Our crews repair sewers for towns: they reopen branch pipes after lining, and cut out roots and offset joints. We need a tethered sewer milling robot for them, and for partner firms that buy through us.

1. It works in round sewers of 250 and 300 mm bore. It drives in at 8 m/min or more, dragging 300 N of cable and hose.
2. Our hoist and rack take 65 kg and 1,350 mm, measured with the cutter stretched ahead and the cable's bend protection fitted.
3. The cutter needs at least 2 kW. It takes tools of up to 1 kg on an M14 thread, and presses with 200 N at any point round the wall or straight ahead without shifting the robot. One pass covers a full turn with some overlap.
4. Our vehicle supplies 120 V DC at 360 W, with data, video and stop lines, through one cable. It also has clean water at 160 bar, 20 l/min, with a feed and a return hose, both M14 x 1.5.
5. The operator sees the way ahead and the cut, can clean the view of the cut from the console, and gets a signal at an open branch.
6. One stop button halts the cutter and every drive, even with one fault in the circuit. A dead robot must come out when the cable is pulled with 4,000 N.
7. It is IP68 under 3 m of water, in grit and sewage.
8. Our depots change tools, running gear and the complete arm with hand tools.
9. We expect 40 a year. This is a premium machine: a day lost on site hurts us more than the purchase price.
10. The maker should be a general machine builder with turning, milling, grinding, sheet metal and welding, and with suppliers for castings, forgings, mouldings, printed parts, gears, heat treatment and electronics.

**Design reasoning**

**What the pipe leaves**

I start with the cross-section. The wheels are 130 mm in diameter and 192 mm apart over their faces, so they ride on the pipe's flanks. The body is a 135 mm round. In the 300 mm pipe the floor then lies about 99 mm below the body's axis and the crown about 201 mm above it. In the 250 mm pipe these are 108 and 142 mm. The arm rolls about the body's axis, and stretched ahead it reaches 85 mm out, at the arm camera, so it clears the floor in both.

The arm has three joints: roll, lift and swivel. From lift to swivel is 215 mm, and from swivel to cutter tip 89 mm. With the cutter square to the wall, the 300 mm crown needs a lift of sin⁻¹((201 − 89)/215) = 31°. The lift runs from 20° down to 90° up, and the swivel through 180°, so the cutter also faces straight ahead.

**Power for the cutter**

An electric spindle is the tidy answer, but the cable brings 360 W and the cutter needs 2 kW. The water carries 160 bar × 15 l/min = 4 kW. A bought water-hydraulic vane motor turns that into 2.4 N·m at 10,000 rpm, which is 2.5 kW. Electricity keeps the small axes, the cameras and a small oil pump.

**Keeping the nose down**

Pressing 200 N on the crown pushes the nose down some 450 mm ahead of the front axle: 90 N·m. The arm's own weight adds about 40. A carriage of about 37 kg, centred 200 mm behind that axle, resists with 73 N·m, so the robot would tip. More weight breaks the 65 kg limit. Instead a brace swings up from the top cover and sets a roller on the crown.

Its pulling cylinder has 378 mm² at 100 bar, which is 3.8 kN on a 25 mm lever. The roller sits 162 mm from the hinge. That gives 555 to 600 N at the roller over the whole swing, less what the return spring takes. At least 270 mm behind the front axle, this adds 150 N·m. With the roller 50 mm farther out, it would stand over the rear axle in the 250 mm pipe and put nothing on the front wheels, which a cut on the floor unloads. A 200 N side force at the same 450 mm ahead of the front axle puts 200 × 826/376 = 440 N sideways on the front wheels. The pipe's curve and friction have to hold that, which only a test can show.

**Driving**

Pulling 300 N at a 65 mm radius takes 9.8 N·m a side. One 60 W gearmotor a side, through 2:1 bevel gears, gives 15 N·m and 25 rpm at the rear wheel. In a round pipe the tyres touch at a radius of about 61 mm, so that is about 9.6 m/min. The front wheel has to follow. With three equal idler gears over the 376 mm wheelbase, each gear would be 94 mm across, and the side plate is 62 mm high. Seven would fit, each with its own bearing. I take an 8 mm pitch roller chain of 108 links behind the plate.

Both carriage housings are thick 304 stainless, because grip comes from weight. In aluminium they would weigh a third.

**The arm's forces**

- Roll: 200 N at the full 304 mm reach is 61 N·m, and the weight adds about 13. The gearmotor's 17 N·m through 12 and 60 teeth gives 80 after losses.
- Lift: the same 74 N·m. The roll's gearmotor would need another 4.4:1, is 42 mm thick against a bay 35 mm wide, and would hold the arm up when dead. A 25 mm oil cylinder on a 35 mm crank fits. At 100 bar it gives 156 N·m with the arm level, 108 fully down and 93 fully up. Pulling, it has 77% of that, so at least 71 against the 61 N·m of cutting force.
- Swivel: 200 N × 89 mm is 18 N·m, about 20 with weight. A 22 mm gearmotor inside the near cheek turns a worm and a 24-tooth bronze wheel, which give 25.

**Passing a turning joint**

Hoses looped round the roll joint would wind up and catch on the wall. So the roll shaft is hollow and carries two water galleries in its wall. Five seals in the front housing separate feed, return and the dry ends, and run on a hardened, ground shaft. What weeps past a pressure seal leaves through a check valve before it reaches a bearing. The oil lines and the arm's wires go through the bore, from a bought rotary union with a slip ring. At the swivel, feed and return both pass through the far trunnion's side, between equal seals, so the water gives no side thrust.

**Eyes, wires and the stop**

A fixed zoom camera looks ahead. A second camera, in a drum on the arm, tilts through 261° to watch the cut. Tilted back, its windows pass a rubber wiper; tilted down, the lens faces a water jet. A distance module behind the cutter sees an open branch as a jump in the distance to the wall.

A converter makes 24 V, 15 A. The control board lies under the motors on an aluminium tray that leads its heat into the housing, and a smaller board sits in the arm. The console's button has two contacts on separate channels. Either one cuts the motor rail and opens the loop that lets the vehicle's water pump deliver. Without power the valves vent the brace and let the lift float, so both can fold.

**Making forty**

At this volume I machine from solid. A casting would need a pattern, would still have every seat machined, and could weep through its pores at 160 bar. The housings are turned from bar, then milled. Most arm pieces are milled 6061, anodised. The lift's two pins, the roll shaft and the spindle are 420, hardened and ground where something runs on them. Bushes are phosphor bronze, and the roll gears are hobbed and case-hardened. Only the treaded tyres and the bend guard are moulded. Gearmotors, cylinders, valves, bearings, seals and couplings are bought.

**Putting it together, and apart**

Board, pump and valves go into the open tub first. The front housing follows as a finished unit with its roll shaft. Every lead of the control board is plugged in before the traction motors are lowered over it. Then come the front shafts, chains, side plates and the top cover with its brace. The arm is a module on an 80 mm spigot. Four cone-point screws draw it on with 19 kN, which keeps the faces shut to 19 kN × 20.6 mm = 390 N·m; 20.6 mm is the core radius of the ring-shaped land, 80 to 102 mm across. Its oil and electric lines unplug at that joint, and the water hoses unscrew. Flats on the spindle hold it for a tool change.

**Against the brief**

- Pipes of 250 and 300 mm: met. The brace stands at about 25° and 52° of its 60°.
- Speed: met, about 9.6 m/min against 8. Pull: the motors give 460 N. Grip takes a friction of 300 × cos 38°/540 = 0.44 in the 300 mm pipe, or 0.21 with the brace pressing; in slime that is to be tested.
- Length: met, 1,222 of 1,350 mm. Mass: 55 of 65 kg estimated, to be weighed.
- Cutter power: 2.5 kW by the motor's rating; 2 kW leaves 32 bar for losses in the passages and hoses, which are to be worked out and tested.
- 200 N all round and ahead: not shown yet. Every axis has the torque, at both ends of the lift, before the drag of the water seals. With the wall at most 201 mm off, that may take 80 − 40 − 13 = 27 N·m at the roll, and 25 − 20 = 5 at the swivel; it is to be worked out and tested. Holding still is to be tested: sideways and ahead it depends on friction. On the floor, pressing takes 200 × 836/376 = 445 N off the front wheels. They carry 363 × 176/376 = 170 N of the carriage and 177 + 40/0.376 = 283 N from the arm, 453 N in all, so the brace has to add to it. In the 250 mm pipe, the worse of the two, its 86 N·m press with 86/0.145 = 593 N at 321 mm behind the front axle, which puts 593 × 55/376 = 87 N on the front wheels. By the estimated masses 95 N then stays on them, less what the return spring takes. Roll: met, 420°.
- Tools: met for M14; 1 kg takes up to 0.9 N·m of the swivel's 5.
- Supply: met while the wheels stand during a cut. Milling draws about 7 A for roll, pump and swivel, 170 W. Both traction motors would make it 13 A, 312 W, before valves, lamps and the converter's loss. The controller must cap the sum, which isn't in the model yet.
- Views, lens cleaning and branch signal: to be tested.
- Stop with one fault: designed into the circuit, to be tested. Only the vehicle's dump valve stops the water; if it sticks, the cutter runs on, so the buyer is to be asked for a second.
- 4,000 N pull: met for strength. The six M5 screws of the rear block see 47 MPa and yield at 210 or more, and the cable nut's neck 48 of 240 MPa. That brace and arm fold clear while the braked wheels drag is to be tested.
- IP68: to be tested. The nitrogen fill of 0.5 bar exceeds the 0.3 bar of 3 m of water.
- Depot work: met for tools, tyres and arm. Wheel hubs, chains and shafts also need a nitrogen refill, which the depots are to be asked about.
- Cost: not costed. Days lost: not shown; the life of seals and worm is to be worked out.

Some weak spots stay open. The chain has no tensioner; the wall of its way takes the slack, and how far it may wear has to be worked out. The seam between the housings relies on sealant where the chain ways cross it; a leak there would call for a moulded seal. Seven joints locate on pairs of round dowels, whose holes must be measured on every piece. The arm's 6 mm cable, in its 9 mm guard, bends to a radius of about 36 mm with the arm upright, an estimate still to be tested; it has to be a type rated for six diameters. Larger pipes would need other wheels and a longer brace.

design.py (build123d, millimetres) builds the pieces and their assembly, and ends with product, the parts list, where each made piece names the folder of its shop programs. Its other words: bodies: what moves as one, the first standing still; joins: how the copies of a body hold; joints: a tree, each at 0 in the pose drawn; stops: copies that meet at the end of a range; loops: pins that close a linkage; couples: gears, screws, belts and cables; rolls: how it runs on the floor; cables: drawn only; order: each copy with the way it comes from, and how far; show: about six seconds of the product at work; along: threaded on before the wire is fixed; bends: pressed aside as the other moves; yearly: how many are made in a year; spec: the ratings, loads, sizes and flows of such a product; drives: what moves each axis; tools: tool points with their payload; tolerances: datums, sizes and fits that matter, by piece. Part 1 of 7:

FILE: design.py
"""Tethered sewer milling robot with a water-driven cutter.

The housings share one origin: on the body's axis, over the front axle. x runs forward, y to the left, z up.
"""

import functools
import math
from typing import NamedTuple

from build123d import *


CUT, KEEP = Mode.SUBTRACT, Mode.INTERSECT
FAR = 100  # beyond any face of the body
LEAD_IN = 0.5
RAMP = 1 / math.tan(math.radians(20))  # length, for each mm of height, of an edge that a seal is pushed over
DRILL_CONE = math.tan(math.radians(31))  # slope of a twist drill's point
RUNNING = 0.04  # off a shaft that turns in a bush
PRESS = 0.04  # on a small shaft that is pressed in
HEAVY_PRESS = 0.06  # on the bushes, and under the collar
END_FLOAT = 0.2  # left in a stack of parts between two shoulders
TIGHT = 0.02  # off a hole, or on a shaft, that grips a bearing
GASKET = 0.5
CORD, CORD_GROOVE, CORD_DEPTH = 2, 2.5, 1.55  # O-ring cord of the covers, squeezed 22 %
CORD_OFFSET = 2.5  # from an opening to the middle of its groove
SMALL_CORD, SMALL_DEPTH = 1.5, 1.2
CLIP_T, CLIP_GROOVE, CLIP_END = 0.7, 0.75, 2  # DIN 6799 clips, and how far their pins stand out

# Carriage
AXIS_Z = 70
BODY_R, BELLY_Z = 67.5, -64
REAR_X, COVER_X, SEAM_X, NOSE_X = -465, -155, -50, 66
COVER_Z, COVER_SPIGOT = 38, 2.5
TUB_X0, TUB_X1, TUB_Y, TUB_Z, TUB_R = -451, -161, 37.5, -50, 12
CHAMBER_Z0, CHAMBER_Z1, CHAMBER_DEPTH = -21.5, 7.5, 58  # centres of the roll gear's chamber
TUNNEL_Z, TUNNEL_D, MOTOR_TUNNEL_D = 6.5, 40, 43  # ways from the chamber to the tub for the rotary union and the roll motor
MOTOR_TUNNEL_X, TROUGH_Y, TROUGH_Z = -190, 12.5, -54.5  # behind its tunnel the roll motor lies in a trough of the floor
FILL_X, FILL_DEPTH = -131, 8
LIFTING_X, LIFTING_Z, LIFTING_D, LIFTING_Y = -98, 39.5, 12, 42  # sockets for the lowering yoke
SEAT_Z, SEAT_X = 50, -1  # flat under the hose block and the body camera
GROOVE_Y0, GROOVE_Y1, GROOVE_Z = 15.5, 35.5, 51
FLANK_SCREW_X, FLANK_SCREW_Y, FLANK_SCREW_Z = 34, -55, 30

# Wheels and their drive; places on a wheel's axis count from the middle of the body
WHEEL_R, WHEELBASE, AXLE_Z = 65, 376, -5
FLANK_Y, PLATE_Y, PLATE_R, PLATE_OVER = 57, 64, 31, 11
CHAINWAY_Y, CHAINWAY_R, ISLAND_R, ISLAND_X0, ISLAND_X1 = 46, 23, 10.5, -328, -75
PLATE_CORD_R, PLATE_BOSS_R, PLATE_BOSS_Y = 26.5, 22, 72
SHAFT_D, COLLAR_Y, BEVEL_HUB_Y, SHAFT_END_Y = 15, 36.5, 20.5, 81.5
INNER_BEARING_Y, HUB_Y, WHEEL_SEAL_Y = 39, 66, 67
SLEEVE_D, SLEEVE_BORE, SLEEVE_Y0, SLEEVE_Y1, SLEEVE_LEAD = 25, 22.5, 66.5, 73, 0.4  # track of the wheel's lip seal
RIM_Y, TYRE_Y, DISC_Y, BEAD_Y, FACE_Y = 68.5, 71.5, 85.5, 92, 96  # the rim runs 1 clear of the body
RIM_R, DISC_R, BEAD_R, WHEEL_BOLT_R = 55, 45, 40, 30
WHEEL_WASHER_Y, WHEEL_WASHER_D, HUB_RING_R = 82, 30, 12
PLATE_SCREW_XS, PLATE_DOWEL_XS, PLATE_DOWEL_D = (-409, ISLAND_X0, -266, -186, ISLAND_X1, 33), (-277, -161), 8
DOWEL_SLOT_L, DOWEL_DEPTH = 9, 10  # a side plate's front dowel places it, and the rear one stands in a slot of the housing and only keeps it from turning
DOWEL_POSITION, STEADY_POSITION = 0.018, 0.015  # position of each hole of a pair of round dowels, and of the steady's thin ones
TREAD_BLOCKS, TREAD_DEPTH = 40, 2.5
BEAD_SQUEEZE, BEAD_STRETCH = 2, 1  # on the tyre's width and off its inner radius
KEY, KEY_SEAT, KEY_ROOM = 5, 3, 2.3  # DIN 6885 A key, its depth in the shaft and in the hub
SPROCKET_KEY, WHEEL_KEY, BEVEL_KEY = (51.5, 10), (73.5, 14), (29, 12)  # middle and length
CHAIN_PITCH, CHAIN_ROLLER, SPROCKET_TEETH, SPROCKET_W = 8, 5, 14, 2.7  # ISO 606 05B-1
SPROCKET_R = CHAIN_PITCH / 2 / math.sin(math.pi / SPROCKET_TEETH)
CHAIN_Y = (CHAINWAY_Y + FLANK_Y) / 2
FRONT_TURN, REAR_TURN = (90 + k * 360 / SPROCKET_TEETH for k in (1.5, 2.5))
BEVEL_MODULE, BEVEL_PINION, BEVEL_WHEEL, BEVEL_FACE = 1.5, 16, 32, 8
TRACTION_Y, BRACKET_X, BRACKET_T, TRACTION_LENGTH = 18.5, -343, 8, 150
TRACTION_SHAFT_D, TRACTION_KEY = 8, (3, 12, 1.4)  # its key: width, length, room in the hub
STEADY_X, STEADY_T, STEADY_BOSS, STEADY_Y, BRACKET_Z = -363.6, 3.4, 1.9, 25.5, 18  # outer bearing of the bevel pinions

# Electrics and hydraulics in the tub
TRAY_Y, TRAY_T, TRAY_BOSS = 36.5, 3, 4
PAD_W, PAD_T, PAD_GAP, PAD_RECESS, PAD_RIM = 12, 1.5, 1.2, 0.6, 1  # thermal pads, squeezed 20 %
BOARD_T, BOARD_INSET = 1.6, 4
CONTROL_X, CONTROL_L, CONTROL_W, DRIVE_L, DRIVE_W = -338, 128, 72, 42, 62
BOARD_Z = TUB_Z + TRAY_T + TRAY_BOSS
CONVERTER_X, CONVERTER_Z, CONVERTER_L, CONVERTER_W, CONVERTER_H = -124, -1.5, 58, 36.8, 13  # a quarter brick, sunk in the left flank behind the side plate
CONVERTER_ROOM_X, FOOT_TOP_Y = -84, 29  # its pocket opens into the gear's chamber, where the roll bridge is bevelled to clear it
EARTH_X, EARTH_Y, LUG_T, LUG_L = -395, 2.25, 0.8, 12
PACK_X0, PACK_X1 = TUB_X0 + 0.5, -403  # pump and valve block stand side by side in the tub's rear
PUMP_X, PUMP_Y, PUMP_FOOT, PUMP_MOTOR_D, PUMP_MOTOR_L = -427, -18, 32, 35, 70
MANIFOLD_X, MANIFOLD_Y, MANIFOLD_H, MANIFOLD_FOOT, OIL_PORT_Y = -428.5, 5, 85, 8, 9.5
COIL_D, COIL_Y, COIL_PITCH = 20, 25.5, 20.5
LANE_X0, LANE_X1, LANE_Y, LANE_LUG, LANE_LUG_T = -256, -180, 28, 7, 3  # tank and accumulator lie beside the roll motor
TANK_W, TANK_H, ACCUMULATOR_D = 18, 24, 19
LINE_CLIP_X, LINE_CLIP_Z, LINE_CLIP_L, LINE_CLIP_W, LINE_CLIP_T, LINE_CLIP_MOUTH = -374, 29.8, 10, 9, 1, 3.5  # keeps the 120 V cable and the lift's oil lines off the left bevel wheel
COUPLING, NIPPLE_HEX = (11, 13, 6, 8, 6), 3  # self-sealing oil coupling: the plug's diameter and length, the nipple's, and the diameter of the outlet; the height of the nipple's hexagon
POWER_PLUGS = {"supply": (-46, 27.5, 1), "pump": (-36, -15, -1), "right": (36, -TRACTION_Y, 1), "roll": (36, 0, 1), "left": (36, TRACTION_Y, 1)}  # they lie flat, and face that way along x
CONTROL_PLUGS = {"tether": (-19, 31.5), "camera": (44, 31.5), "arm": (16, 31.5), "valves": (-13, -31.5), "switch": (49, -31.5)}
DRIVE_PLUGS = {"pod": (16.5, -12.5), "bus": (16.5, 3), "sensor": (16.5, 15.5), "swivel": (9.5, -9), "lamp": (9.5, 20)}
BRIDGE_AWAY, POWER_PLUG_H = 16, 4  # from a power socket's middle to its H-bridge, and the height of its leads
MOTOR_PLUG_L, SUPPLY_PLUG_L = 18, 13  # from a socket's middle to where the leads leave its plug: Micro-Fit 3.0 and XT30
PEG_D, PEG_AHEAD, PEG_PITCH = 3, 1.75, 4.7  # snap-in pegs of the Micro-Fit 3.0 sockets
PLUG_H = 7.5  # JST GH with its plug in

# Tail
REAR_FLANGE_R, REAR_FLANGE_T, REAR_BOLT_R, REAR_LENGTH = 38, 10, 31, 76
REAR_SPIGOT_D, REAR_SPIGOT_L, REAR_BORE, SPANNER_BORE = 30, 4, 16, 24
NUT_THREAD, NUT_IN, NUT_OUT, GUARD_LENGTH = 24, 12, 26, 132
SOCKET_D, SOCKET_L, SOCKET_RING, PLUG_END = 20, 24, 6, 4
SOCKET_THREAD, SOCKET_FLAT, SOCKET_TAIL, SOCKET_WALL = 14, 6, 9, 3  # the socket's tail, M14 x 1 with a flat, and the wall that its nut draws it to
SOCKET_Z = REAR_LENGTH - NUT_IN - 2 - SOCKET_L
GUARD_BORES = (5, 3.8)  # radii at the plug and at the tip

# Brace
HINGE_X, HINGE_Z, BRACE_ANGLE, BRACE_MOST = -176, 56, 44, 60
BRACE_L, BRACE_Y, BRACE_TOP, BRACE_UNDER, BRACE_ROOT, BRACE_TONGUE = 147, 35, 6.5, -6, 15, 18
LEVER, LEVER_Y, EYE_W, PIN_D = 25, 12, 10, 8
ROLLER_AT, ROLLER_UP, ROLLER_R, ROLLER_END_R, ROLLER_W, AXLE_D = 162, 6, 13, 9.5, 36, 6
HOLDER_X, HOLDER_Y, HOLDER_T, EAR_T, EAR_R, PRY_W, PRY_DEPTH = 127, 22.5, 5, 4, 7, 10, 2.5
POCKET_X0, POCKET_X1, POCKET_Z = -363, -187, 47  # open above the anchor too, so that its screws can be reached
WELL_X0, WELL_X1, WELL_Y, WELL_Z, WELL_WALL, WELL_BACK = -360, -167.5, 25, 17, 3, 6
LEDGE_X, LEDGE_Z, ANCHOR_X, ANCHOR_Z = -326, 26, -336, 35
TOE_X0, TOE_X1, TOE_DEPTH = -343, -331, 3  # groove in the ledge that takes the cylinder's pull
BRACE_BARREL_D, BRACE_BARREL_END, ROD_D = 28, 100, 12
SWITCH_X, SWITCH_Z, MAGNET_D, MAGNET_T, MAGNET_R, MAGNET_ANGLE = -162.5, 60, 3, 1, 6.3, 30
SWITCH_PLUG_X, SWITCH_PLUG_Z, SWITCH_PLUG_L = -215, 25, 14
BULKHEAD_Y, BULKHEAD_Z = 15.5, 29.5

# Water
HOSE_D, WATER_D, FERRULE_D, FERRULE_L = 12, 6.5, 17, 22
PORT_D, PORT_PITCH, PORT_DEPTH, GLAND_DEPTH = 12, 1.5, 10, 7  # ISO 9974 ports, M12 x 1.5
VALVE_D, VALVE_L = 8, 8  # thread M8 x 1 of the flush nitrogen valves
BLOCK_X0, BLOCK_X1, BLOCK_Y, BLOCK_TOP, PORT_Y, PORT_Z = -23, -1.5, 35, 69, 25.5, 60.5
FITTING_L, ELBOW_UP, ELBOW_L = 37, 10, 40
DROP_Y, FEED_DROP_X, DROP_D = 23, -8, 6
CLIP_Y, CLIP_Z, CLIP_W, CLIP_SEAT = 60.5, 52, 12, 44
COVER_SCREW_X, COVER_SCREW_Y, COVER_SCREW_PITCH = -202, 45, 41
CLIP_XS = (COVER_SCREW_X, COVER_SCREW_X - 5 * COVER_SCREW_PITCH)
TAIL_X, TAIL_Z, TAIL_DROOP = -562, 0, 24

# Body camera: its origin is the middle of the face's lower edge
EYE_X, EYE_Z, EYE_TILT = 63, 58, 10
EYE_Y, EYE_H, EYE_SIDE, EYE_L, BEZEL_L = 38, 35, 16, 61.5, 17
BEZEL_TAPER, BEZEL_RIM, BEZEL_RECESS = 2, 1.5, 0.3
LENS_Z, LAMP_Y, LAMP_Z = 19.5, 23.5, 12.5
WINDOW_D, WINDOW_T, WINDOW_DOWN, LAMP_D, LAMP_L = 16, 2, 1, 14, 9
EYE_CABLE_X, EYE_CABLE_Z, EYE_CABLE_D, EYE_SEAL_D = 13, 39.5, 10, 13.5
CONDUIT_X, CONDUIT_L, CONDUIT_BORE = -78, 45, 8  # carries the camera's cable over the roll gear

# Roll joint but for the collar
UNION_D, UNION_X0, UNION_X1, SHAFT_BORE = 55, -35, 44, 16
ROLL_SEAL_X, ROLL_TRACK_D, ROLL_TRACK_LEAD = 58, 70, 1.5
SHAFT_END_X, SHAFT_START_X, ROLL_GEAR_X = 92, -83, -74
ROLL_MODULE, ROLL_PINION, ROLL_GEAR, ROLL_SHIFT, ROLL_FACE, ROLL_SEAT_D = 1, 12, 60, 0.3, 18, 30
ROLL_MOTOR_Z = -ROLL_MODULE * (ROLL_PINION + ROLL_GEAR) / 2
ROLL_MOTOR_X, ROLL_MOTOR_L, ROLL_PLATE_T, ROLL_SUPPORT_T, ROLL_BRIDGE_Z = -102, 170, 18, 5.5, -17
ROLL_SHAFT_D, ROLL_SHAFT_L, ROLL_PINION_KEY = 12, 14.5, (4, 11, 1.8)  # the gearhead's shaft, and its key: width, length, room in the hub
PINION_NOSE_D, PINION_NECK, PINION_HUB_D, PINION_HUB_L, PINION_BUSH_D = 10, 10, 20, 15.5, 24
PINION_BORE_L, PINION_KEYWAY_L = 13.3, 11.8  # the bore goes on past the keyway, as room for the slotter's chips
ROLL_KEY, COLLAR_KEY, COLLAR_PILOT = (ROLL_GEAR_X + 12, 18), (82.5, 16), 3  # middle and length of the gear's two keys and of the collar's; the collar finds its key on the pilot
RETURN_RING_X, FEED_RING_X, RING_W, RING_DEPTH = -12, 3, 6.5, 2
UNION_SEAL_XS, UNION_GROOVE_D, UNION_GROOVE_W, UNION_PLAY = (-28.5, -19.5, -4.5, 10.5, 22.5), 59.9, 2.2, 0.2  # the seals stand in the housing, and the hard shaft turns in them
DRAIN_XS, DRAIN_D, DRAIN_RECESS = (-24, 16.5), 4.2, 6  # what weeps past a pressure seal leaves through a check valve, before the last seal at that end
RELIEF_DEPTH, UNION_LEAD = 0.7, 1.2  # the shaft's cross holes lie so far under the seals that they pass, and its end starts so far under them
GALLERY_R, GALLERY_D = 18.25, 11
ROTARY_D, ROTARY_X0, ROTARY_X1, ROTARY_THREAD, ROTARY_STEM = 26, -145, -88, 18, 9  # rotary union of the oil, with the slip ring; stem M18 x 1.5
ROTARY_FOOT_X, ROTARY_FOOT_Y, ROTARY_FOOT_T = -93, 21, 3
LINES = [(-2, 3.5, 4), (-3, -2.5, 4), (3, -2.5, 4), (3, 3.5, 2)]  # y, z and diameter in the bore: the arm's cable, two oil lines, the lift sensor's lead
LINE_SEAL_D, LINE_SEAL_X0, LINE_SEAL_X1 = 18.5, 66, 78
FOLLOWER_R, FOLLOWER_T, FOLLOWER_BORE, FOLLOWER_BOLT_R = 25, 3.5, 14, 19
COLLAR_R, COLLAR_X0, COLLAR_X1, COLLAR_PORT_X = 53, 66.5, 95.5, 80
SPIGOT_D, SPIGOT_PLAY, SPIGOT_BORE, SPIGOT_X = 80, 0.06, 66, 112  # the arm's interface, 80 H7/f7
COLLAR_LAND_R, CLAMP_X, CLAMP_DRAW, CLAMP_PILOT_D = 51, 104.5, 0.3, 3  # the seats of the cone-point screws lie so far behind them, so that they draw the shoulder on to the land
ARM_DOWEL_D, ARM_DOWEL_R, ARM_DOWEL_ANGLE = 6, 46.5, 110  # they take the roll's torque
RINSE_Y, RINSE_Z, RESTRICTOR_DOWN, RESTRICTOR_L = 41.5, 27, 6, 5

# Shoulder and lift
SHOULDER_X, LIFT_X, TONGUE_Y, NOSE_R, NOTCH_R, NOTCH_TOP_X = 96, 245, 29.5, 54.5, 59, 199
PLUG_ROOM_X, ARM_SOCKET_X, ARM_SOCKET_L, ARM_WAY_D = 126, 114, 28, 9
ARM_PLUG, STROKE_PLUG = (11, 13, 7, 5, 6), (7, 10, 4, 4, 3.5)
BOSS_Z, BOSS_Y, BOSS_X1 = 56, 26, 148
CAP_X, CAP_RECESS_D, CAP_Z, CAP_THREAD, CAP_L = 122, 41, 44, 14, 17
TOP_PLUG_X, TOP_PLUG_L = 222, 12
BEVEL_ANGLE, BEVEL_AT, GUIDE_FLAT_Y = 55, 48, 47
BAY_X0, BAY_X1, BAY_Y, BAY_Z, BAY_STEP_X, BAY_FRONT_Z, BAY_FLOOR_Z = 112, 288, 17.5, 26, 204, 14, -41
TRUNNION_X, TRUNNION_Z, TRUNNION_BLOCK_W, TRUNNION_BLOCK_T, TRUNNION_BLOCK_UP = 152, -14, 20, 9, 10
LIFT_BARREL_D, LIFT_BARREL_BACK, LIFT_BARREL_FRONT = 32, 37, 47
LIFT_CAP_T, LIFT_PORT_Y, LIFT_PORT_Z, STROKE_SOCKET_Z = 4, 6, -8, 10  # in the barrel's rear cap
CRANK_R, CRANK_ANGLE, CRANK_D, PIVOT_D, PIVOT_BUSH_D = 35, -126, 14, 16, 20
BUSH_LIP, PIN_SCREW_Y, PIN_FLAT, PULLER_DEPTH = 1.5, 35, 0.8, 8
BELLY_X0, BELLY_X1, BELLY_Y, BELLY_T = BAY_X0, 184, 28, 4
GUIDE_X, GUIDE_Z, GUIDE_L, GUIDE_H, GUIDE_T, GUIDE_HOSE_Y = 144.5, 5, 46, 40, 21, 61

# Arm
YOKE_R, YOKE_END_R, YOKE_GAP, YOKE_FLARE_X, BRIDGE_X, ARM_X, YOKE_FAR_Y = 55.5, 56, 30, 288, 301, 316, 41
FORK_R, FORK_Z, ARM_TOP, ARM_BOTTOM, FORK_GAP, FAR_CHEEK_Y = 60, -9, 36, -62, 26.5, 50
SWIVEL_X, SWIVEL_Z, SWIVEL_ANGLE, TIP_R = 460, -2, 30, 41
TIP_X = SWIVEL_X + TIP_R
BLOCK_END_X, BAR_X, BAR_Z, BAR_H, NOTCH_X = 423, 412, 29, 8, 441
FAR_TIP_Z, FAR_TIP_BACK = -35, 48
LID_T, SENSOR_X, SENSOR_YS, SENSOR_WINDOW_D, SENSOR_WINDOW_T = 4, 418.5, (-11, -5.5), 4, 1
SENSOR_L, SENSOR_W, SENSOR_H = 11, 6, 5  # its pocket
BAR_HOLE_D, FAR_TIP_HOLE_D, BLIND_DEPTH = 3, 5, 2
NODE_X0, NODE_X1, NODE_Z0, NODE_Z1, NODE_Y, NODE_BOSS = 335, 407, -35.5, 18, -16, 4
NODE_BOARD_X, NODE_BOARD_Z, LEAD_WAY_X, LEAD_WAY_D = 371, -4, 341, 9
YOKE_SCREW_ZS, YOKE_DOWEL_D = (20, -40), 6
HOSE_RECESS_Y, RETURN_X, RETURN_Z, FEED_Z, FEED_SEAT_Y, FEED_SEAT_D = -43, 416, 18, 24, 46, 19
RETURN_Y, RETURN_NOTCH_R, FERRULE_ROOM_Y = 41, 4.5, 47.2
FEED_BOSS_H, FEED_BOSS_FLARE = 7, 2
TRUNNION_D, TRUNNION_BUSH_D, NEAR_BUSH_L, HEX_AF = 24, 30, 8.5, 19
# Feed and return each cross to the far trunnion between two like rings, and its end is open to the outside, so that the water gives no thrust
FAR_BUSH_L, FAR_SEAL_Y, FAR_SEAL_PITCH = FAR_CHEEK_Y - FORK_GAP, 29, 8.5
FAR_SEAL_YS = [FAR_SEAL_Y + k * FAR_SEAL_PITCH for k in range(3)]
FEED_RING_Y, RETURN_RING_Y = (y + FAR_SEAL_PITCH / 2 for y in FAR_SEAL_YS[:2])
CROSS_HOLE_D, CROSS_WAY_W, TRUNNION_RELIEF, TRUNNION_LEAD = 4, 4.2, 0.4, 0.6
WORM_MODULE, WORM_D, WORM_TEETH, WORM_Y, WORM_L, WORM_SPAN, WORM_NECK_D = 1.5, 18, 24, -41, 22, 29, 13.6
WORM_WHEEL_R, WORM_WHEEL_W, WORM_WHEEL_LIFT = 20, 11, 2.5  # the wheel's throat passes over the worm so far above its place
WORM_Z = SWIVEL_Z - (WORM_D + WORM_MODULE * WORM_TEETH) / 2
WORM_HELIX = math.degrees(math.atan(WORM_MODULE / WORM_D))
SWIVEL_MOTOR_X, SWIVEL_MOTOR_L, SWIVEL_WALL = 432, 96, 4
GEAR_ROOM_D, GEAR_COVER_D, GEAR_COVER_Y, GEAR_COVER_TILT = 41, 52, -50, 7
WORM_CAP_D, WORM_CAP_THREAD = 24, 8
CAP_CORE_D, CAP_RAMP_DOWN, CAP_RAMP_ROUND, CAP_RING_DOWN = 23, 11.6, 2, 16  # the cap's ring passes the thread's core, and a rounded ramp leads it into the bore
TIP_LAMP_Y, TIP_LAMP_Z, TIP_WINDOW_X = -39, 8, 496
ARM_CABLE_X, ARM_CABLE_Z = 374, -16  # the gland stands so far from the lift's axis that the cable bends gently with the arm upright
LID_VALVE_X, LID_VALVE_Y = 391, -10.5
JET_X, JET_Y, JET_Z, TEE_X, TEE_Y, TEE_Z, TEE_DEPTH, RINSE_SEAT_D = 448, 38, 26.5, 384, 48, 21, 8, 10.5
JET_POCKET_Y, JET_POCKET_DEPTH = 30.5, 6
NOZZLE_THREAD, NOZZLE_L, NOZZLE_BORE, NOZZLE_UP, RINSE_TILT = 4, 4, 0.7, 6.5, 88  # the camera's nozzle aims at the window when the drum is tilted so far down

# Cutter motor: its origin is on the swivel's axis, z along the spindle
HEAD_Y, HEAD_X, HEAD_TAIL, HEAD_NECK, HEAD_TOP = 26, 24, -30, 16, 28
FLANGE_R, FLANGE_TOP, FLANGE_BOSS, FLANGE_BOLT_R = 32, 36, 41, 27
FLANGE_SPIGOT_D, FLANGE_NOSE_D, CARTRIDGE_Z0, CARTRIDGE_Z1, CARTRIDGE_PIN_Y = 42, 37, -26, 8, -12
FEED_OFFSET, RETURN_OFFSET, MOTOR_PORT_D = 7.5, 1.5, 5
# A ring on each side of each port, as (bore, z): the bore narrows at 30 degrees just above each, so that no ring touches a port on its way in
# Each groove stays under its ramp when the water lifts the cartridge against the flange
CARTRIDGE_RINGS, STEP_OVER, STEP_L = ((41, 5.7), (40, -3.5), (39, -12.3)), 1.4, 0.5 / math.tan(math.radians(30))
LOWER_BEARING_Z, UPPER_BEARING_Z, SPINDLE_SEAL_D, WEEP_Z = 14, 25.5, 17, 11.5
NUT_Z, NUT_D, WEEP_SEAL_Z, WEEP_SEAL_W = 8.7, 22, 9.6, 4  # the lower lip seal runs on the spindle's nut
DRIVE_AF, DRIVE_Z0, DRIVE_Z1, DRIVE_NECK_D, DRIVE_RING_Z, ROTOR_HUB_D = 9, -9, 3, 10.5, 5.5, 14  # the spindle's hexagon in the rotor's hub, with a ring that keeps its grease in
CUTTER_Z, CUTTER_R, CUTTER_BALL_R, CUTTER_CENTRE, CUTTER_THREAD = 47, 25, 22, 18, 14  # tool thread M14
SEGMENTS, BLADE_W, BLADE_Z, BLADE_IN, TOOTH_W, TOOTH_IN, TOOTH_Z, CROWN_Z = 6, 9, 23, 8.5, 8, 16, 9, 36
TANG_W, TANG_D = 3, 6  # drive tang of the swivel gearmotor

# Arm camera
DRUM_X, DRUM_Z, DRUM_R, DRUM_Y, DRUM_FLAT, DRUM_ANGLE = 368, 56.5, 16.5, 25, 14, 37
POD_X, POD_Y, POD_EAR_R, POD_SLOT_X, POD_COVER_T, POD_ROOM_Y = 314, 38, 17.5, 350, 3, 32
DRUM_LAMP_Y, SMALL_WINDOW_D, SMALL_LAMP_D = 16, 12, 10
POD_BEVEL_Z, POD_COVER_EDGE = 67.5, 1.4
WIPER_Y, WIPER_FOOT_T, WIPER_FOOT_H, WIPER_T, WIPER_ANGLE = 24, 1.5, 4, 1.2, 150
WIPER_ROOT_R, WIPER_TIP_R, WIPER_BEND_R, WIPER_BEND = 20, 13.4, 3.4, 80  # when free, its lip points at the drum's axis and reaches 0.6 past the windows
TILT_MODULE, TILT_TEETH, TILT_FACE, TILT_SLOPE, IDLER_D = 1, 18, 5, 11, 9
STUB_D, STUB_SEAT_D, STUB_IN = 8, 7, 5  # the seat is the smaller, so that it passes the stub's bearing freely
LEAD_SLEEVE_L, LEAD_BEND_R, LEAD_Y = 4, 7.5, POD_Y - 1.5  # the drum's lead is held at the stub's inner end, twists in its bore and bends out of its mouth
TILT_RANGE, TILT_STOP_R, TILT_STOP_D, TILT_STOP_DEPTH = (-143, 118), 7.5, 2, 2
TILT_MOTOR_D, TILT_MOTOR_L, POD_CABLE_Y, POD_PLUG_L = 13, 40, 10, 11

# Metric screws: pitch, clearance hole, counterbore, cap head, key, countersunk head
PITCH = {2: 0.4, 2.5: 0.45, 3: 0.5, 4: 0.7, 5: 0.8, 6: 1, 8: 1.25, 10: 1.5, 12: 1}
CLEARANCE = {2: 2.4, 2.5: 2.9, 3: 3.4, 4: 4.5, 5: 5.5, 6: 6.6, 8: 9}
COUNTERBORE = {2: 4.4, 2.5: 5.2, 3: 6.2, 4: 7.8, 5: 9.5, 6: 11}
CAP_HEAD = {2: 3.8, 2.5: 4.5, 3: 5.5, 4: 7, 5: 8.5, 6: 10}
HEX_KEY = {2: 1.5, 2.5: 2, 3: 2.5, 4: 3, 5: 4, 6: 5, 8: 6}
SMALL_KEY = {3: 2, 4: 2.5, 5: 3, 6: 4, 8: 5}
SUNK_HEAD = 2.24
CLIP_SIZES = {6: (5, 11), 8: (6, 12)}  # DIN 6799 for a pin: groove and outside
BEARINGS = {"6002": (15, 32, 9), "6902": (15, 28, 7), "7900": (10, 22, 6), "7201": (12, 32, 10), "6007": (35, 62, 14), "6912": (60, 85, 13)}


# ---------------------------------------------------------------- places

UP, DOWN, FORE, AFT, LEFT, RIGHT = (0, 0, 1), (0, 0, -1), (1, 0, 0), (-1, 0, 0), (0, 1, 0), (0, -1, 0)
SIDES = (-1, 1)


def facing(way, x=0, y=0, z=0, along=None):
    """A place whose z axis points that way."""
    return Location(Plane(origin=(x, y, z), z_dir=way, x_dir=along or (UP if abs(way[0]) > 0.99 else None if way[0] else FORE)))


def polar(r, angle):
    return r * math.cos(math.radians(angle)), r * math.sin(math.radians(angle))


def radial(x, r, angle):
    """A place on the body at that angle from the top, toward the left."""
    z, y = polar(1, angle)
    return facing((0, y, z), x, r * y, r * z)


def aimed(start, end):
    """A place at start whose x axis points to end; both are (x, z)."""
    return Location((start[0], 0, start[1]), (0, -math.degrees(math.atan2(end[1] - start[1], end[0] - start[0])), 0))


BODY = Location((0, 0, AXIS_Z), (0, 0, -90))  # the robot drives toward -y
FLANKS = [Pos(0, 0, AXLE_Z) * Rot(90, 0, 0), Pos(0, 0, AXLE_Z) * Rot(-90, 0, 0)]  # right, left; z outward
REAR_AXLES = [flank * Pos(-WHEELBASE, 0, 0) * Rot(0, 0, REAR_TURN + 180 * k) for k, flank in enumerate(FLANKS)]
FRONT_AXLES = [flank * Rot(0, 0, FRONT_TURN) for flank in FLANKS]
AXLES = REAR_AXLES + FRONT_AXLES
TRACTION = [facing(AFT, BRACKET_X + BRACKET_T, side * TRACTION_Y, AXLE_Z, along=(0, side, 0)) for side in SIDES]
PINION_TURN = 180 / BEVEL_PINION + REAR_TURN * BEVEL_WHEEL / BEVEL_PINION
PINIONS = [facing(FORE, -WHEELBASE, side * TRACTION_Y, AXLE_Z, along=(0, side, 0)) * Rot(0, 0, -PINION_TURN) for side in SIDES]
STEADY_DOWELS = [facing(AFT, BRACKET_X, side * 6.5, AXLE_Z + side * 14) for side in SIDES]
CONTROL_BOARD, DRIVE_BOARD = Pos(CONTROL_X, 0, BOARD_Z), facing(LEFT, NODE_BOARD_X, NODE_Y + NODE_BOSS, NODE_BOARD_Z, along=UP)
BRIDGES = {name: (x - way * BRIDGE_AWAY, y) for name, (x, y, way) in POWER_PLUGS.items() if name != "supply"}
THERMAL_PADS = [CONTROL_BOARD * Pos(x, y, -PAD_GAP) for x, y in BRIDGES.values()]
PLATE_DOWELS = [flank * Pos(x, 0, FLANK_Y) for flank in FLANKS for x in PLATE_DOWEL_XS]
PLATE_RINGS = [flank * Pos(x, 0, FLANK_Y) for flank in FLANKS for x in PLATE_SCREW_XS[1:-1]]  # round the screws inside the plate's seal
EARTH = facing(UP, EARTH_X, EARTH_Y, TUB_Z, along=AFT)
CONVERTER = facing(LEFT, CONVERTER_X, CHAINWAY_Y - CONVERTER_H, CONVERTER_Z)
TAIL = facing(AFT, REAR_X)
BRACE = Location((HINGE_X, 0, HINGE_Z), (0, BRACE_ANGLE, 0))
LEVER_END = (HINGE_X + polar(LEVER, -90 - BRACE_ANGLE)[0], HINGE_Z + polar(LEVER, -90 - BRACE_ANGLE)[1])
BRACE_RAM = aimed((ANCHOR_X, ANCHOR_Z), LEVER_END)
BRACE_REACH = math.dist((ANCHOR_X, ANCHOR_Z), LEVER_END)
BULKHEAD = facing(AFT, WELL_X0 - WELL_BACK, BULKHEAD_Y, BULKHEAD_Z, along=RIGHT)
MAGNET = BRACE * Rot(0, 90 - MAGNET_ANGLE, 0) * Pos(0, 0, MAGNET_R)  # faces the switch when the brace is folded
SWITCH_PLUG = facing(RIGHT, SWITCH_PLUG_X, -WELL_Y - WELL_WALL, SWITCH_PLUG_Z)
EYE = Location((EYE_X, 0, EYE_Z), (0, -EYE_TILT, 0))
EYE_WINDOWS = [facing(FORE, 0, 0, LENS_Z)] + [facing(FORE, 0, side * LAMP_Y, LAMP_Z) for side in SIDES]
DROPS = [(RETURN_RING_X, -DROP_Y), (FEED_DROP_X, DROP_Y)]
DROP_ENDS = [Vector(x, 0, 0) + Vector(0, y, SEAT_Z).normalized() * UNION_D / 2 for x, (_, y) in zip((RETURN_RING_X, FEED_RING_X), DROPS)]
DROP_MOUTHS = [facing(tuple((Vector(x, y, SEAT_Z) - end).normalized()), x, y, SEAT_Z) for (x, y), end in zip(DROPS, DROP_ENDS)]
DROP_DEPTHS = [round((mouth.position - end).length) for mouth, end in zip(DROP_MOUTHS, DROP_ENDS)]
DRAINS = [facing(DOWN, x, 0, BELLY_Z + DRAIN_RECESS) for x in DRAIN_XS]
HOSE_STARTS = [facing(AFT, BLOCK_X0, side * PORT_Y, PORT_Z) for side in SIDES]
HOSE_ENDS = [Location((TAIL_X, side * CLIP_Y, TAIL_Z), (0, -90 - TAIL_DROOP, 0)) for side in SIDES]
ROLL_AXIS = facing(FORE, along=DOWN)
ROLL_MOTOR = facing(FORE, ROLL_MOTOR_X, 0, ROLL_MOTOR_Z, along=DOWN)
ROLL_KEYS = [ROLL_AXIS * Rot(0, 0, angle) for angle in (0, 180)]
ROLL_DOWELS = [facing(AFT, SEAM_X, side * 28.5, -30) for side in SIDES]
GALLERIES = [facing(FORE, SHAFT_END_X, side * GALLERY_R) for side in SIDES]
ARM_DOWELS = [facing(FORE, SHOULDER_X, *polar(ARM_DOWEL_R, side * ARM_DOWEL_ANGLE)[::-1]) for side in SIDES]
ARM_CABLE_WAY, ARM_CABLE_DEPTH = facing((58, 29, -3), 186, 43, 10), 44
ARM_WAY_KNEE = (ARM_CABLE_WAY * Pos(0, 0, -ARM_CABLE_DEPTH)).position
ARM_SOCKET = facing(AFT, ARM_SOCKET_X, ARM_WAY_KNEE.Y, ARM_WAY_KNEE.Z, along=(0, -1, 1))
YOKE_DOWELS = [facing(AFT, ARM_X, 0, z) for z in YOKE_SCREW_ZS]
CRANK = (LIFT_X + polar(CRANK_R, CRANK_ANGLE)[0], polar(CRANK_R, CRANK_ANGLE)[1])
PIVOT_PIN, CRANK_PIN = facing(RIGHT, LIFT_X, -50), facing(LEFT, CRANK[0], 0, CRANK[1])
LIFT_RAM = aimed((TRUNNION_X, TRUNNION_Z), CRANK)
LIFT_REACH = math.dist((TRUNNION_X, TRUNNION_Z), CRANK)
LIFT_PORTS = [facing(AFT, -LIFT_BARREL_BACK, side * LIFT_PORT_Y, LIFT_PORT_Z, along=(0, *polar(1, angle))) for side, angle in zip(SIDES, (155, 55))]  # on the barrel
STROKE_SOCKET = facing(AFT, -LIFT_BARREL_BACK, 0, STROKE_SOCKET_Z)
HEAD = Location((SWIVEL_X, 0, SWIVEL_Z), (0, SWIVEL_ANGLE, 0))
CUTTER = HEAD * Pos(0, 0, CUTTER_Z) * Rot(0, 0, 10)
GEAR_COVER = Location((SWIVEL_X, GEAR_COVER_Y, SWIVEL_Z), (90 - GEAR_COVER_TILT, 0, 0))
WORM_AXIS = facing(FORE, SWIVEL_X, WORM_Y, WORM_Z)
RETURN_SLOPE = math.degrees(math.atan2(RETURN_Z - SWIVEL_Z, SWIVEL_X - RETURN_X))
RETURN_MOUTH = Location((SWIVEL_X, RETURN_Y, SWIVEL_Z), (0, RETURN_SLOPE - 90, 0)) * Pos(0, 0, 66)
ELBOWS = [
    facing(RIGHT, COLLAR_PORT_X, -COLLAR_R + 1) * Rot(0, 0, -22),
    facing(LEFT, COLLAR_PORT_X, COLLAR_R - 1) * Rot(0, 0, -4),
    facing(RIGHT, RETURN_X, HOSE_RECESS_Y, RETURN_Z, along=AFT),
]
FEED_ELBOW = facing(LEFT, SWIVEL_X, FEED_SEAT_Y, FEED_Z, along=AFT) * Rot(0, 0, -12)
ARM_GLAND = facing(LEFT, ARM_CABLE_X, FAR_CHEEK_Y, ARM_CABLE_Z, along=AFT)
RINSE_ELBOWS = [
    facing(UP, COLLAR_PORT_X, RINSE_Y, RINSE_Z) * Rot(0, 0, 35),
    facing(UP, JET_X, JET_Y, 32, along=AFT) * Rot(0, 0, -10),
]
RINSE_TEE = facing(LEFT, TEE_X, TEE_Y, TEE_Z) * Rot(0, 0, -20)
RINSED = polar(DRUM_FLAT, DRUM_ANGLE - RINSE_TILT)  # the window's middle, from the drum's axis
CAMERA_JET = Vector(DRUM_X + RINSED[0] - TEE_X, -JET_POCKET_Y, DRUM_Z + RINSED[1] - ARM_TOP + JET_POCKET_DEPTH - NOZZLE_UP)
CAMERA_NOZZLE = facing(UP, TEE_X, JET_POCKET_Y, ARM_TOP - JET_POCKET_DEPTH, along=(CAMERA_JET.X, CAMERA_JET.Y, 0))
FORK_NOZZLE = facing(RIGHT, JET_X, FORK_GAP, JET_Z)
BRANCH_SENSOR = Pos(SENSOR_X, sum(SENSOR_YS) / 2, BAR_Z)
SENSOR_WINDOWS = [facing(UP, SENSOR_X, y, BAR_Z + BAR_H) for y in SENSOR_YS]
BAR_HOLE, FAR_TIP_HOLE = facing(FORE, BLOCK_END_X, 5, BAR_Z + 3), facing(FORE, TIP_X, 37, FAR_TIP_Z + 4)
WEEP_VALVE = HEAD * facing(AFT, -HEAD_X, 0, WEEP_Z)
LID_VALVE, POD_VALVE = facing(UP, LID_VALVE_X, LID_VALVE_Y, ARM_TOP), facing(AFT, POD_X + 3, 20, 47.5)
DRUM = Location((DRUM_X, 0, DRUM_Z), (0, 90 - DRUM_ANGLE, 0))
DRUM_LAMPS = [Pos(0, side * DRUM_LAMP_Y, DRUM_FLAT) for side in SIDES]
TILT_STOP = facing(LEFT, DRUM_X, POD_ROOM_Y, DRUM_Z - TILT_STOP_R)
TILT_TRAIN = [(DRUM_X - polar(k * TILT_MODULE * TILT_TEETH, TILT_SLOPE)[0], DRUM_Z - polar(k * TILT_MODULE * TILT_TEETH, TILT_SLOPE)[1]) for k in range(3)]
TILT_GEARS = [facing(RIGHT, x, -POD_ROOM_Y - 0.5, z) * Rot(0, 0, TILT_SLOPE + k * 180 / TILT_TEETH) for k, (x, z) in enumerate(TILT_TRAIN)]


class Screws(NamedTuple):
    """Like screws: each place is where the head bears, z outward; grip is what lies between there and the thread."""

    standard: str
    d: float
    length: float
    grip: float
    places: list

    def seen_from(self, frame):
        return self._replace(places=[frame.inverse() * place for place in self.places])

    def only(self, *numbers):
        return self._replace(places=[self.places[n] for n in numbers])


CAP, SUNK, BUTTON, GRUB, CONE = "ISO4762", "ISO10642", "ISO7380", "ISO4026", "ISO4027"
CONE_TIP = 0.25  # of its diameter, the flat on a cone point


def board_holes(length, width, columns=SIDES):
    return [Pos(i * (length / 2 - BOARD_INSET), j * (width / 2 - BOARD_INSET), BOARD_T) for i in columns for j in SIDES]


CONTROL_HOLES, DRIVE_HOLES = board_holes(CONTROL_L, CONTROL_W, (-1, 0, 1)), board_holes(DRIVE_L, DRIVE_W)
COVER_SCREWS = Screws(CAP, 4, 16, 7, [facing(UP, x, side * y, COVER_Z + 7) for side in SIDES for x, y in [*((COVER_SCREW_X - k * COVER_SCREW_PITCH, COVER_SCREW_Y) for k in range(7)), (-457.5, 33.5)]])
PLATE_SCREWS = Screws(SUNK, 5, 16, PLATE_Y - FLANK_Y, [flank * Pos(x, 0, PLATE_Y) for flank in FLANKS for x in PLATE_SCREW_XS])
TIE_SCREWS = Screws(CAP, 6, 120, 108, [facing(FORE, SEAM_X + 108, i * 42, j * 42) for i in SIDES for j in SIDES])
SEAM_DOWELS = [facing(FORE, SEAM_X, side * 48, 30) for side in SIDES]
BRACKET_SCREWS = Screws(SUNK, 4, 16, CHAINWAY_Y - TUB_Y, [flank * Pos(BRACKET_X + BRACKET_T / 2, j * 12, CHAINWAY_Y) for flank in FLANKS for j in SIDES])
TRACTION_SCREWS = Screws(CAP, 3, 10, 5, [motor * Pos(*polar(14, 90 * k), 5) for motor in TRACTION for k in range(4)])
BEVEL_SCREWS = Screws(GRUB, 4, 4, 0, [axle * facing(RIGHT, 0, -SHAFT_D / 2 - 4, BEVEL_HUB_Y + 3) for axle in REAR_AXLES])
STEADY_SCREWS = Screws(CAP, 4, 25, 18, [facing(AFT, BRACKET_X - 18, 0, AXLE_Z + side * 13.5) for side in SIDES])
PINION_SCREWS = Screws(GRUB, 3, 4, 0, [pinion * facing(LEFT, 0, (TRACTION_SHAFT_D - RUNNING) / 2 + 4, 29) for pinion in PINIONS])
WHEEL_SCREWS = Screws(CAP, 5, 12, 3, [axle * Pos(*polar(WHEEL_BOLT_R, 90 * k), DISC_Y + 3) for axle in AXLES for k in range(4)])
HUB_SCREWS = Screws(BUTTON, 6, 12, 3.5, [axle * Pos(0, 0, WHEEL_WASHER_Y + 3) for axle in AXLES])
TRAY_SCREWS = Screws(SUNK, 4, 10, TRAY_T, [facing(UP, CONTROL_X + k * (CONTROL_L / 2 - 22), 0, TUB_Z + TRAY_T) for k in (-1, 0, 1)])
BOARD_SCREWS = Screws(CAP, 3, 8, BOARD_T, [CONTROL_BOARD * hole for hole in CONTROL_HOLES])
NODE_SCREWS = Screws(CAP, 3, 6, BOARD_T, [DRIVE_BOARD * hole for hole in DRIVE_HOLES])
CONVERTER_SCREWS = Screws(CAP, 3, 20, CONVERTER_H, [facing(LEFT, CONVERTER_X + side * 12, CHAINWAY_Y, AXLE_Z) for side in SIDES])
EARTH_SCREW = Screws(BUTTON, 4, 6, LUG_T, [EARTH * Pos(0, 0, LUG_T)])  # its low head stays clear of the power relay's pins under the board
PUMP_SCREWS = Screws(CAP, 4, 40, PUMP_FOOT, [facing(UP, PUMP_X + i * 18, -5, TUB_Z + PUMP_FOOT) for i in SIDES])
VALVE_SCREWS = Screws(CAP, 4, 16, MANIFOLD_FOOT, [facing(UP, x, OIL_PORT_Y, TUB_Z + MANIFOLD_FOOT) for x in (MANIFOLD_X + 5, PACK_X1 - 5)])

LANE_SCREWS = Screws(CAP, 3, 8, LANE_LUG_T, [facing(UP, x, side * (LANE_Y - 3), TUB_Z + LANE_LUG_T) for side in SIDES for x in (LANE_X0 - LANE_LUG / 2, LANE_X1 + LANE_LUG / 2)])
REAR_SCREWS = Screws(CAP, 5, 12, 4.5, [TAIL * Pos(*polar(REAR_BOLT_R, 30 + 60 * k), 4.5) for k in range(6)])
ANCHOR_SCREWS = Screws(CAP, 5, 20, 14, [facing(UP, -352, side * 6.5, LEDGE_Z + 14) for side in SIDES])
HINGE_SCREWS = Screws(GRUB, 2.5, 2.5, 0, [BRACE * Pos(0, side * 8.5, (PIN_D - RUNNING) / 2 + 2.5) for side in SIDES])
HOLDER_SCREWS = Screws(SUNK, 4, 12, HOLDER_T, [BRACE * Pos(-x, side * 12.5, BRACE_TOP) for x in (HOLDER_X + 5.5, HOLDER_X + 14.7) for side in SIDES])
SWITCH_SCREWS = Screws(CAP, 2.5, 8, 3, [facing(UP, SWITCH_X, side * 5.5, SWITCH_Z + 3) for side in SIDES])
BLOCK_SCREWS = Screws(CAP, 5, 20, 13, [facing(UP, -12, side * 10, SEAT_Z + 13) for side in SIDES])
EYE_SCREWS = Screws(CAP, 3, 25, 18, [facing(UP, x, side * 26, SEAT_Z + 18) for x in (7, 27) for side in SIDES])
FLANK_SCREW = Screws(CAP, 4, 6, 0, [facing(RIGHT, FLANK_SCREW_X, FLANK_SCREW_Y, FLANK_SCREW_Z)])
BEZEL_SCREWS = Screws(CAP, 2, 20, BEZEL_L - 2.2, [EYE * facing(FORE, -2.2, y, z) for y, z in ((-20, 26.5), (20, 26.5), (0, 3.5), (-34.5, 3.5), (34.5, 3.5))])
ZOOM_SCREWS = Screws(CAP, 2, 6, 2, [EYE * facing(AFT, -BEZEL_L + GASKET - 2, side * 12, LENS_Z + 3.5) for side in SIDES])
ROLL_MOTOR_SCREWS = Screws(CAP, 4, 25, ROLL_PLATE_T, [ROLL_MOTOR * Pos(*polar(17.5, 45 + 90 * k), ROLL_PLATE_T) for k in range(4)])
ROLL_BRIDGE_SCREWS = Screws(CAP, 5, 60, SEAM_X - ROLL_MOTOR_X, [facing(AFT, ROLL_MOTOR_X, side * y, z) for side in SIDES for y, z in ((29.5, -23.5), (27, -37))])
ROTARY_SCREW = Screws(CAP, 4, 10, ROTARY_FOOT_T, [facing(UP, ROTARY_FOOT_X, ROTARY_FOOT_Y, ROLL_BRIDGE_Z + ROTARY_FOOT_T)])
COLLAR_SCREWS = Screws(GRUB, 6, 20, 0, [radial(88, (UNION_D + HEAVY_PRESS) / 2 + 20, side * angle) for side in SIDES for angle in (30, 65)])
CLOCK_SCREW = Screws(SUNK, 6, 35, 25, [radial(86, UNION_D / 2 + 25, 0)])
GALLERY_PLUGS = Screws(GRUB, 12, 8, 0, GALLERIES)
GLAND_SCREWS = Screws(SUNK, 4, 12, FOLLOWER_T, [facing(FORE, SHAFT_END_X + FOLLOWER_T, *polar(FOLLOWER_BOLT_R, 45 + 90 * k)) for k in range(4)])
SHOULDER_SCREWS = Screws(CONE, 10, 16, 0, [radial(CLAMP_X, COLLAR_R - 0.5, 45 + 90 * k) for k in range(4)])
CLAMP_SEATS = [radial(CLAMP_X - CLAMP_DRAW, SPIGOT_D / 2, 45 + 90 * k) for k in range(4)]
CLAMP_SEAT_R = SPIGOT_D / 2 - (COLLAR_R - 0.5 - SHOULDER_SCREWS.length) + CONE_TIP * SHOULDER_SCREWS.d / 2 + CLAMP_DRAW
BELLY_SCREWS = Screws(SUNK, 4, 12, BELLY_T, [facing(DOWN, x, side * 22, BAY_FLOOR_Z - BELLY_T) for x in (BELLY_X0 + 15, BELLY_X1 - 9) for side in SIDES])
GUIDE_SCREWS = Screws(BUTTON, 4, 30, GUIDE_T + 2, [facing(LEFT, GUIDE_X, GUIDE_FLAT_Y + GUIDE_T + 2, GUIDE_Z + side * 14) for side in SIDES])
PIN_SCREWS = Screws(GRUB, 5, 6, 0, [facing(DOWN, x, PIN_SCREW_Y, z - d / 2 + PIN_FLAT - 6) for (x, z), d in (((LIFT_X, 0), PIVOT_D), (CRANK, CRANK_D))])
YOKE_SCREWS = Screws(SUNK, 6, 30, ARM_X - BRIDGE_X, [facing(AFT, BRIDGE_X, side * 16, z) for side in SIDES for z in YOKE_SCREW_ZS])
NEAR_CHEEK_SCREWS = Screws(CAP, 5, 35, 25, [facing(RIGHT, x, -FORK_GAP - 25, 1.5) for x in (328, 416)])
CHEEK_SCREWS = Screws(CAP, 5, 20, 10, [facing((0, side, 0), x, side * (FORK_GAP + 10), z) for side, zs in ((-1, (-49,)), (1, (1.5, -49))) for x in (328, 416) for z in zs])
CHEEK_DOWELS = [facing((0, side, 0), x, side * FORK_GAP, z) for side in SIDES for x, z in ((324, -10), (416, -11))]
LID_SCREWS = Screws(CAP, 4, 8, 1.5, [facing(UP, 405.5, side * 21.5, ARM_TOP - LID_T + 1.5) for side in SIDES])
POD_SCREWS = Screws(CAP, 3, 35, 28.5, [facing(UP, 343, side * 19.5, ARM_TOP - LID_T + 28.5) for side in SIDES])
BAR_SCREWS = Screws(CAP, 2, 10, 5.5, [facing(UP, 415.5, y, BAR_Z + 5.5) for y in (-21, 0, 21)])
SPARE_SCREWS = Screws(CAP, 3, 6, 0, [facing(UP, x, y, z) for x, y, z in ((435, -39.5, 25.5), (434.5, -32, 25.5), (427, -30.5, 25.5), (434.5, -48, 19.5), (446, -36, 32), (483.5, -33, 27), (407, -31, 32.5), (409, 34.5, 32.5))])
NEAR_SPARE_SCREWS, FAR_SPARE_SCREW = SPARE_SCREWS.only(*range(7)), SPARE_SCREWS.only(7)
LAMP_SCREWS = Screws(GRUB, 4, 5, 0, [facing(UP, 489.5, TIP_LAMP_Y, TIP_LAMP_Z + LAMP_D / 2 + 5)])
BUMPER_SCREW = Screws(CAP, 5, 10, 1, [facing(FORE, TIP_X + 1, -32, -11)])
SWIVEL_MOTOR_SCREWS = Screws(CAP, 2, 8, SWIVEL_WALL, [facing(FORE, SWIVEL_MOTOR_X + SWIVEL_WALL, WORM_Y, WORM_Z) * Pos(*polar(7.5, 120 * k)) for k in range(3)])
GEAR_COVER_SCREWS = Screws(CAP, 2.5, 12, 6.5, [GEAR_COVER * Pos(side * 23, 1.5, 6.5) for side in SIDES])
RETURN_PLUG = Screws(GRUB, 8, 6, 0, [RETURN_MOUTH])
FEED_PLUG = Screws(GRUB, 6, 6, 0, [facing(UP, SWIVEL_X, FEED_RING_Y, ARM_TOP)])
TRUNNION_PLUGS = Screws(GRUB, 6, 4, 0, [HEAD * facing(LEFT, 0, FAR_CHEEK_Y, z) for z in (-FEED_OFFSET, RETURN_OFFSET)])
WORM_WHEEL_SCREW = Screws(BUTTON, 6, 12, 2 + END_FLOAT, [HEAD * facing(RIGHT, 0, WORM_Y - WORM_WHEEL_W / 2 - 2)])
FLANGE_SCREWS = Screws(CAP, 3, 12, 5, [HEAD * Pos(i * polar(FLANGE_BOLT_R, angle)[0], j * polar(FLANGE_BOLT_R, angle)[1], HEAD_TOP + 5) for i in SIDES for j in SIDES for angle in (26, 44)])
POD_COVER_HOLES = [(323, 59, 106), (350.5, 67, 106), (372, 71, 75), (383, 56.5, 0), (373.5, 42.5, -60), (355, 38.5, -90), (324, 38.5, -90)]
POD_COVER_SCREWS = Screws(CAP, 2, 6, 1.5, [facing((0, side, 0), x, side * (POD_Y + 1.5), z) for side in SIDES for x, z, _ in POD_COVER_HOLES])
TILT_MOTOR_SCREW = Screws(GRUB, 3, 5, 0, [facing(DOWN, TILT_TRAIN[2][0], -24, TILT_TRAIN[2][1] - TILT_MOTOR_D / 2 - 5)])


# ---------------------------------------------------------------- sketches and features


class C(float):
    """A corner's chamfer; a plain number there is a radius."""


def outline(*corners):
    """A sketch through corners (u, v), (u, v, radius) or (u, v, C(chamfer))."""
    turning = sum(a[0] * b[1] - a[1] * b[0] for a, b in zip(corners, corners[1:] + corners[:1]))
    with BuildSketch() as flat:
        Polygon(*[c[:2] for c in (corners if turning > 0 else corners[::-1])], align=None)
        for u, v, size in (c for c in corners if len(c) == 3):
            (chamfer if isinstance(size, C) else fillet)(flat.vertices().sort_by_distance((u, v, 0))[0], float(size))
    return flat.sketch


def oblong(u0, u1, v0, v1, r=0):
    with BuildSketch() as flat:
        with Locations(((u0 + u1) / 2, (v0 + v1) / 2)):
            RectangleRounded(abs(u1 - u0), abs(v1 - v0), r) if r else Rectangle(abs(u1 - u0), abs(v1 - v0))
    return flat.sketch


def disc(r, u=0, v=0):
    with BuildSketch() as flat:
        with Locations((u, v)):
            Circle(r)
    return flat.sketch


def slot(a, b, r):
    with BuildSketch() as flat:
        SlotCenterPoint(((a[0] + b[0]) / 2, (a[1] + b[1]) / 2), b, 2 * r)
    return flat.sketch


def hexagon(across_flats):
    with BuildSketch() as flat:
        RegularPolygon(across_flats / 2, 6, major_radius=False)
    return flat.sketch


def upward(sketch, z0, z1, mode=Mode.ADD):
    """Extrudes a plan (x, y) from z0 to z1."""
    extrude(Plane.XY.offset(min(z0, z1)) * sketch, abs(z1 - z0), dir=UP, mode=mode)


def across(sketch, y0, y1, mode=Mode.ADD):
    """Extrudes a side view (x, z) from y0 to y1."""
    extrude(Plane.XZ.offset(-min(y0, y1)) * sketch, abs(y1 - y0), dir=LEFT, mode=mode)


def along(sketch, x0, x1, mode=Mode.ADD):
    """Extrudes an end view (y, z) from x0 to x1."""
    extrude(Plane.YZ.offset(min(x0, x1)) * sketch, abs(x1 - x0), dir=FORE, mode=mode)


def turned(*corners, mode=Mode.ADD):
    """Revolves a section (r, z) about z."""
    return revolve(Plane.XZ * outline(*corners), Axis.Z, mode=mode)


def turned_x(*corners, mode=Mode.ADD):
    """Revolves a section (x, r) about the body's axis."""
    revolve(outline(*corners), Axis.X, mode=mode)


def cut_at(places, *corners):
    tool = turned(*corners, mode=Mode.PRIVATE)
    with Locations(*places):
        add(tool, mode=CUT)


def bores(places, *steps, above=0, lead=0, drilled=False):
    """A bore of steps (diameter, depth) under each place. above: how far it runs out through a curved face; lead: its chamfer; drilled: each step ends in a drill's cone."""
    r, depth = steps[0][0] / 2, 0
    wall = [(r + lead, 0), (r, -lead)] if lead else [(r, above)]
    for k, (d, end) in enumerate(steps):
        wall += [(d / 2, -depth - drilled * DRILL_CONE * (r - d / 2))] * (k > 0) + [(d / 2, -end)]
        r, depth = d / 2, end
    cut_at(places, (0, wall[0][1]), *wall, (0, -depth - drilled * DRILL_CONE * r))
